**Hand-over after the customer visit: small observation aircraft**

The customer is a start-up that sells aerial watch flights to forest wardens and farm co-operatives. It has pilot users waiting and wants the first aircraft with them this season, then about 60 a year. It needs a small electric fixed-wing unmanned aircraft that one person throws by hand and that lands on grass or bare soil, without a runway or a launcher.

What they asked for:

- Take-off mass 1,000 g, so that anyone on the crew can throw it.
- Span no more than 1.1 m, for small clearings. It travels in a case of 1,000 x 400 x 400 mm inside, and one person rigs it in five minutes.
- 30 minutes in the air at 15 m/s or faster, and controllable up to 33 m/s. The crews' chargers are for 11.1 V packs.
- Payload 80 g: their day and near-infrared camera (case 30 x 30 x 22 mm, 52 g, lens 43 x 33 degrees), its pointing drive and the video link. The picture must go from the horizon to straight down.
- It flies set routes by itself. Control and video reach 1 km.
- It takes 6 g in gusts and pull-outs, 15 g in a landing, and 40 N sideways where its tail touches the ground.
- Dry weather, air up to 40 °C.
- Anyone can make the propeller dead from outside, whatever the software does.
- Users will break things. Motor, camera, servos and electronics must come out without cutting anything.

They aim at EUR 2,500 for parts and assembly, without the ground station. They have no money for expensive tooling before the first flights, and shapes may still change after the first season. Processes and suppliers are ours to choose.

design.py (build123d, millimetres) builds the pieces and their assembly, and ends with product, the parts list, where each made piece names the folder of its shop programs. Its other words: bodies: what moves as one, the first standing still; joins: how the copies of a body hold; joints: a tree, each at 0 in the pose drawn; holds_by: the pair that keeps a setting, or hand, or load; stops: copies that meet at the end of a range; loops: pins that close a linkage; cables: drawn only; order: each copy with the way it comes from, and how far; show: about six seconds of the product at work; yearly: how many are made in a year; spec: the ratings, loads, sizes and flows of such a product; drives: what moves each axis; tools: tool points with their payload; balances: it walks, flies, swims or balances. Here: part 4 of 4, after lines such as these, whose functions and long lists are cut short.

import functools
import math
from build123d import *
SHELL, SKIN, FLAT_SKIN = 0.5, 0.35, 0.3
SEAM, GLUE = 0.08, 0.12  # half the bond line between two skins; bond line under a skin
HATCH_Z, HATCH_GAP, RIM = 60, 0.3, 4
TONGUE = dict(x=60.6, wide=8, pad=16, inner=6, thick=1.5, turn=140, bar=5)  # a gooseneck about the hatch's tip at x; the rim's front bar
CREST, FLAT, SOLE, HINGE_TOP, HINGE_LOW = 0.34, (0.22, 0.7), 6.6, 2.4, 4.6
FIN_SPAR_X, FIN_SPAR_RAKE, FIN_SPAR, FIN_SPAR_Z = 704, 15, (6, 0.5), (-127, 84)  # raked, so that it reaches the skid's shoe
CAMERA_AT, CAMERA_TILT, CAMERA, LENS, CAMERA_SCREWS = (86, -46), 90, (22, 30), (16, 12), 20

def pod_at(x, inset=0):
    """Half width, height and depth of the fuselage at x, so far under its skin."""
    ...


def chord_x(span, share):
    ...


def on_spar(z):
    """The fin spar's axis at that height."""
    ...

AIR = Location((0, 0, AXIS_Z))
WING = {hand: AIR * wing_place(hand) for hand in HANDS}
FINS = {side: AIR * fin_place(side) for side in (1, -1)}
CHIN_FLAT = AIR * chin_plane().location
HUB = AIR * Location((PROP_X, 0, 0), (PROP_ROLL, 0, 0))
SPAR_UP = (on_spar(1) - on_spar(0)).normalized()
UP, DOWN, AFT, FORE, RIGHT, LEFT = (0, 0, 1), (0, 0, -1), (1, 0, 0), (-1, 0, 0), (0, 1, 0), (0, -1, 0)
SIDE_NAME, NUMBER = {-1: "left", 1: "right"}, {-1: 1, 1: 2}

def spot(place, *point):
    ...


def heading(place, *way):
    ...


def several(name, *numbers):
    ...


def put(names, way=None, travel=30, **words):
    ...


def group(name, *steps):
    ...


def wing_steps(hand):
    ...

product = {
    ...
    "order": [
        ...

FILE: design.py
        group("frame", put("Main bulkhead-1"), put(several("Side frame", 1, 2), AFT), put("Rear bulkhead-1", AFT), put("@spine", AFT, 130), put("Centre sleeve-1", LEFT, 150), put("@left stub", LEFT), put("@right stub", RIGHT),
              put([*several("Rod guide", 1, 2, 3), "Tiller bush-1"], UP), put("Servo mount-1", FORE), put(["Rudder servo-1", "Rudder servo arm-1"], UP), put(several("Rudder servo screw", 1, 2), UP),
              put("@rudder rod", path=[(0, 0, 5.2), (0, -13, 0), (480, 0, 0)]), put("Link nut-3", DOWN, 8), put("@motor frame", AFT), put("Left seam strip-1", LEFT), put("Right seam strip-1", RIGHT),
              put("@keel", FORE), put("@nose", FORE), put("@nose seam", FORE, 270)),
        group("motor", put("Motor bulkhead-1"), put(["Motor stator-1", "Motor rotor-1"], AFT), put(several("Motor screw", 1, 2, 3, 4), FORE)),
        group("arming", put("Arming seat-1"), put("Arming socket-1", LEFT)),
        group("top", put("Upper shell-1"), put(["Hatch rim-1", "Fin seat-1"], DOWN, 80), put(several("Magnet", 1, 2), UP), put("@arming", path=[(0, -20, 0), (0, 0, -40)])),
        group("ventral", put("Ventral core-1"), put("Ventral left skin-1", LEFT), put("Ventral right skin-1", RIGHT), put("Ventral tip-1", heading(FINS[-1], 0.7, 1, 0))),
        group("fin", put("Fin core-1"), put("Fin left skin-1", LEFT), put("Fin right skin-1", RIGHT)),
        group("rudder", put("Rudder frame-1"), put("Rudder skin-1", LEFT), put("Rudder skin-2", RIGHT)),
        group("propeller", put("Yoke-1"), put(several("Blade", 1, 2), AFT), put(several("Blade pin", 1, 2), heading(HUB, *UP)), put("Spinner-1", FORE), put(several("Spinner screw", 1, 2), FORE)),
        group("hatch", put("Hatch frame-1"), put(["Hatch tongue-1", "Pull tab-1", *several("Magnet", 3, 4), *several("Hatch peg", 1, 2)], DOWN), put("Satellite receiver-1", UP), put("Hatch-1", UP)),
        put("Lower shell-1"), put(["Wear strip-1", "Scoop-1"], DOWN), put("Nose scoop-1", RIGHT), put(["Window frame-1", "Ventral seat-1"], UP, 100), put("@frame", UP, 110), put("@top", UP, 100),
        put("Fin spar-1", tuple(SPAR_UP), 180), put("@ventral", tuple(-SPAR_UP), 110), put("@fin", tuple(SPAR_UP), 70), put("@rudder", UP), put("Fin tip-1", UP),
        # What follows goes into the closed fuselage, and comes out again the same way; motor, camera and avionics each do so without the others
        put("@motor", AFT, 60), put(several("Frame screw", 1, 2, 3, 4), AFT, 60), put("Motor plug-1", path=[(6, 0, 0), (0, -20, 25), (0, 0, 80)]),
        put("@avionics", path=[(-4, 0, 0), (0, 0, 30), (-22, 0, 0), (0, 0, 80)]), put(several("Tray screw", 1, 2), UP, 110),
        put("@camera", path=[(24.2, 0, 0), (0, 0, 70), (0, 4, 0), (45, 0, 0), (0, 0, 80)]), put(several("Bracket screw", 1, 2), UP, 100),
        put("Window-1", heading(CHIN_FLAT, *DOWN)), put(several("Window screw", 1, 2, 3, 4), heading(CHIN_FLAT, *DOWN)),
        put(["Power plug-1", "Video plug-1", *several("Servo plug", *range(1, 6)), *several("Signal plug", *range(1, 7))], UP, 100),
        put("Joiner-1", LEFT, 320), *wing_steps(-1), *wing_steps(1),
        put("@propeller", AFT, 40), put("Propeller nut-1", AFT, 80),
        # The strap is open while the pack goes in. The aircraft is armed last, from outside
        put("Battery-1", path=[(0.8, 0, 4.3), (68, 0, 28), (0, 0, 60)]), put("Battery plug-1", UP, 100),
        put("@hatch", turn={"at": spot(AIR, TONGUE["x"], 0, HATCH_Z + HATCH_GAP), "axis": LEFT, "angle": 20}, path=[(16, 0, 0), (0, 0, 30)]), put("Arming plug-1", RIGHT),
    ],
    "show": [
        {"move": {"propeller": 360, "upper blade": 90, "camera tilt": -45}, "seconds": 1},
        {"move": {"propeller": 1440, "left elevon": -20, "right elevon": -20, "camera tilt": -CAMERA_TILT}, "seconds": 1.2, "steady": True},
        {"move": {"propeller": 2520, "left elevon": -20, "right elevon": 20, "rudder": -25, "camera tilt": -60}, "seconds": 1.2, "steady": True},
        {"move": {"propeller": 3600, "left elevon": 20, "right elevon": -20, "rudder": 25, "camera tilt": -30}, "seconds": 1.2, "steady": True},
        {"move": {"propeller": 4320, "left elevon": 0, "right elevon": 0, "rudder": 0, "camera tilt": 0}, "seconds": 0.8, "steady": True},
        {"move": {"propeller": 4680, "lower blade": -90, "upper blade": 0}, "seconds": 1},
    ],
    # Loads: 7 N m at each wing root, about 6 g; battery and belly in a landing of 15 g; 40 N sideways on the skid.
    # The air at 33 m/s, 0.6 kPa all over elevons and rudder, asks 0.24 and 0.10 N m of them
    "spec": {"grams": 1000, "size": [None, 1000, None], "volts": 11.1, "watts": 46, "run_hours": 0.5,
             "loads": [*({"on": f"Spar cap-{2 * n}", "newtons": 35, "way": UP, "at": spot(WING[hand], chord_x(200, CREST), hand * 200, -SOLE)} for hand, n in NUMBER.items()),
                       {"on": "Battery-1", "newtons": 34, "way": DOWN}, {"on": "Keel-1", "newtons": 147, "way": UP, "at": spot(AIR, 165, 0, -pod_at(165, SHELL + GLUE)[2])},
                       {"on": "Ventral tip-1", "newtons": 40, "way": RIGHT, "at": spot(AIR, *on_spar(FIN_SPAR_Z[0]))}]},
}
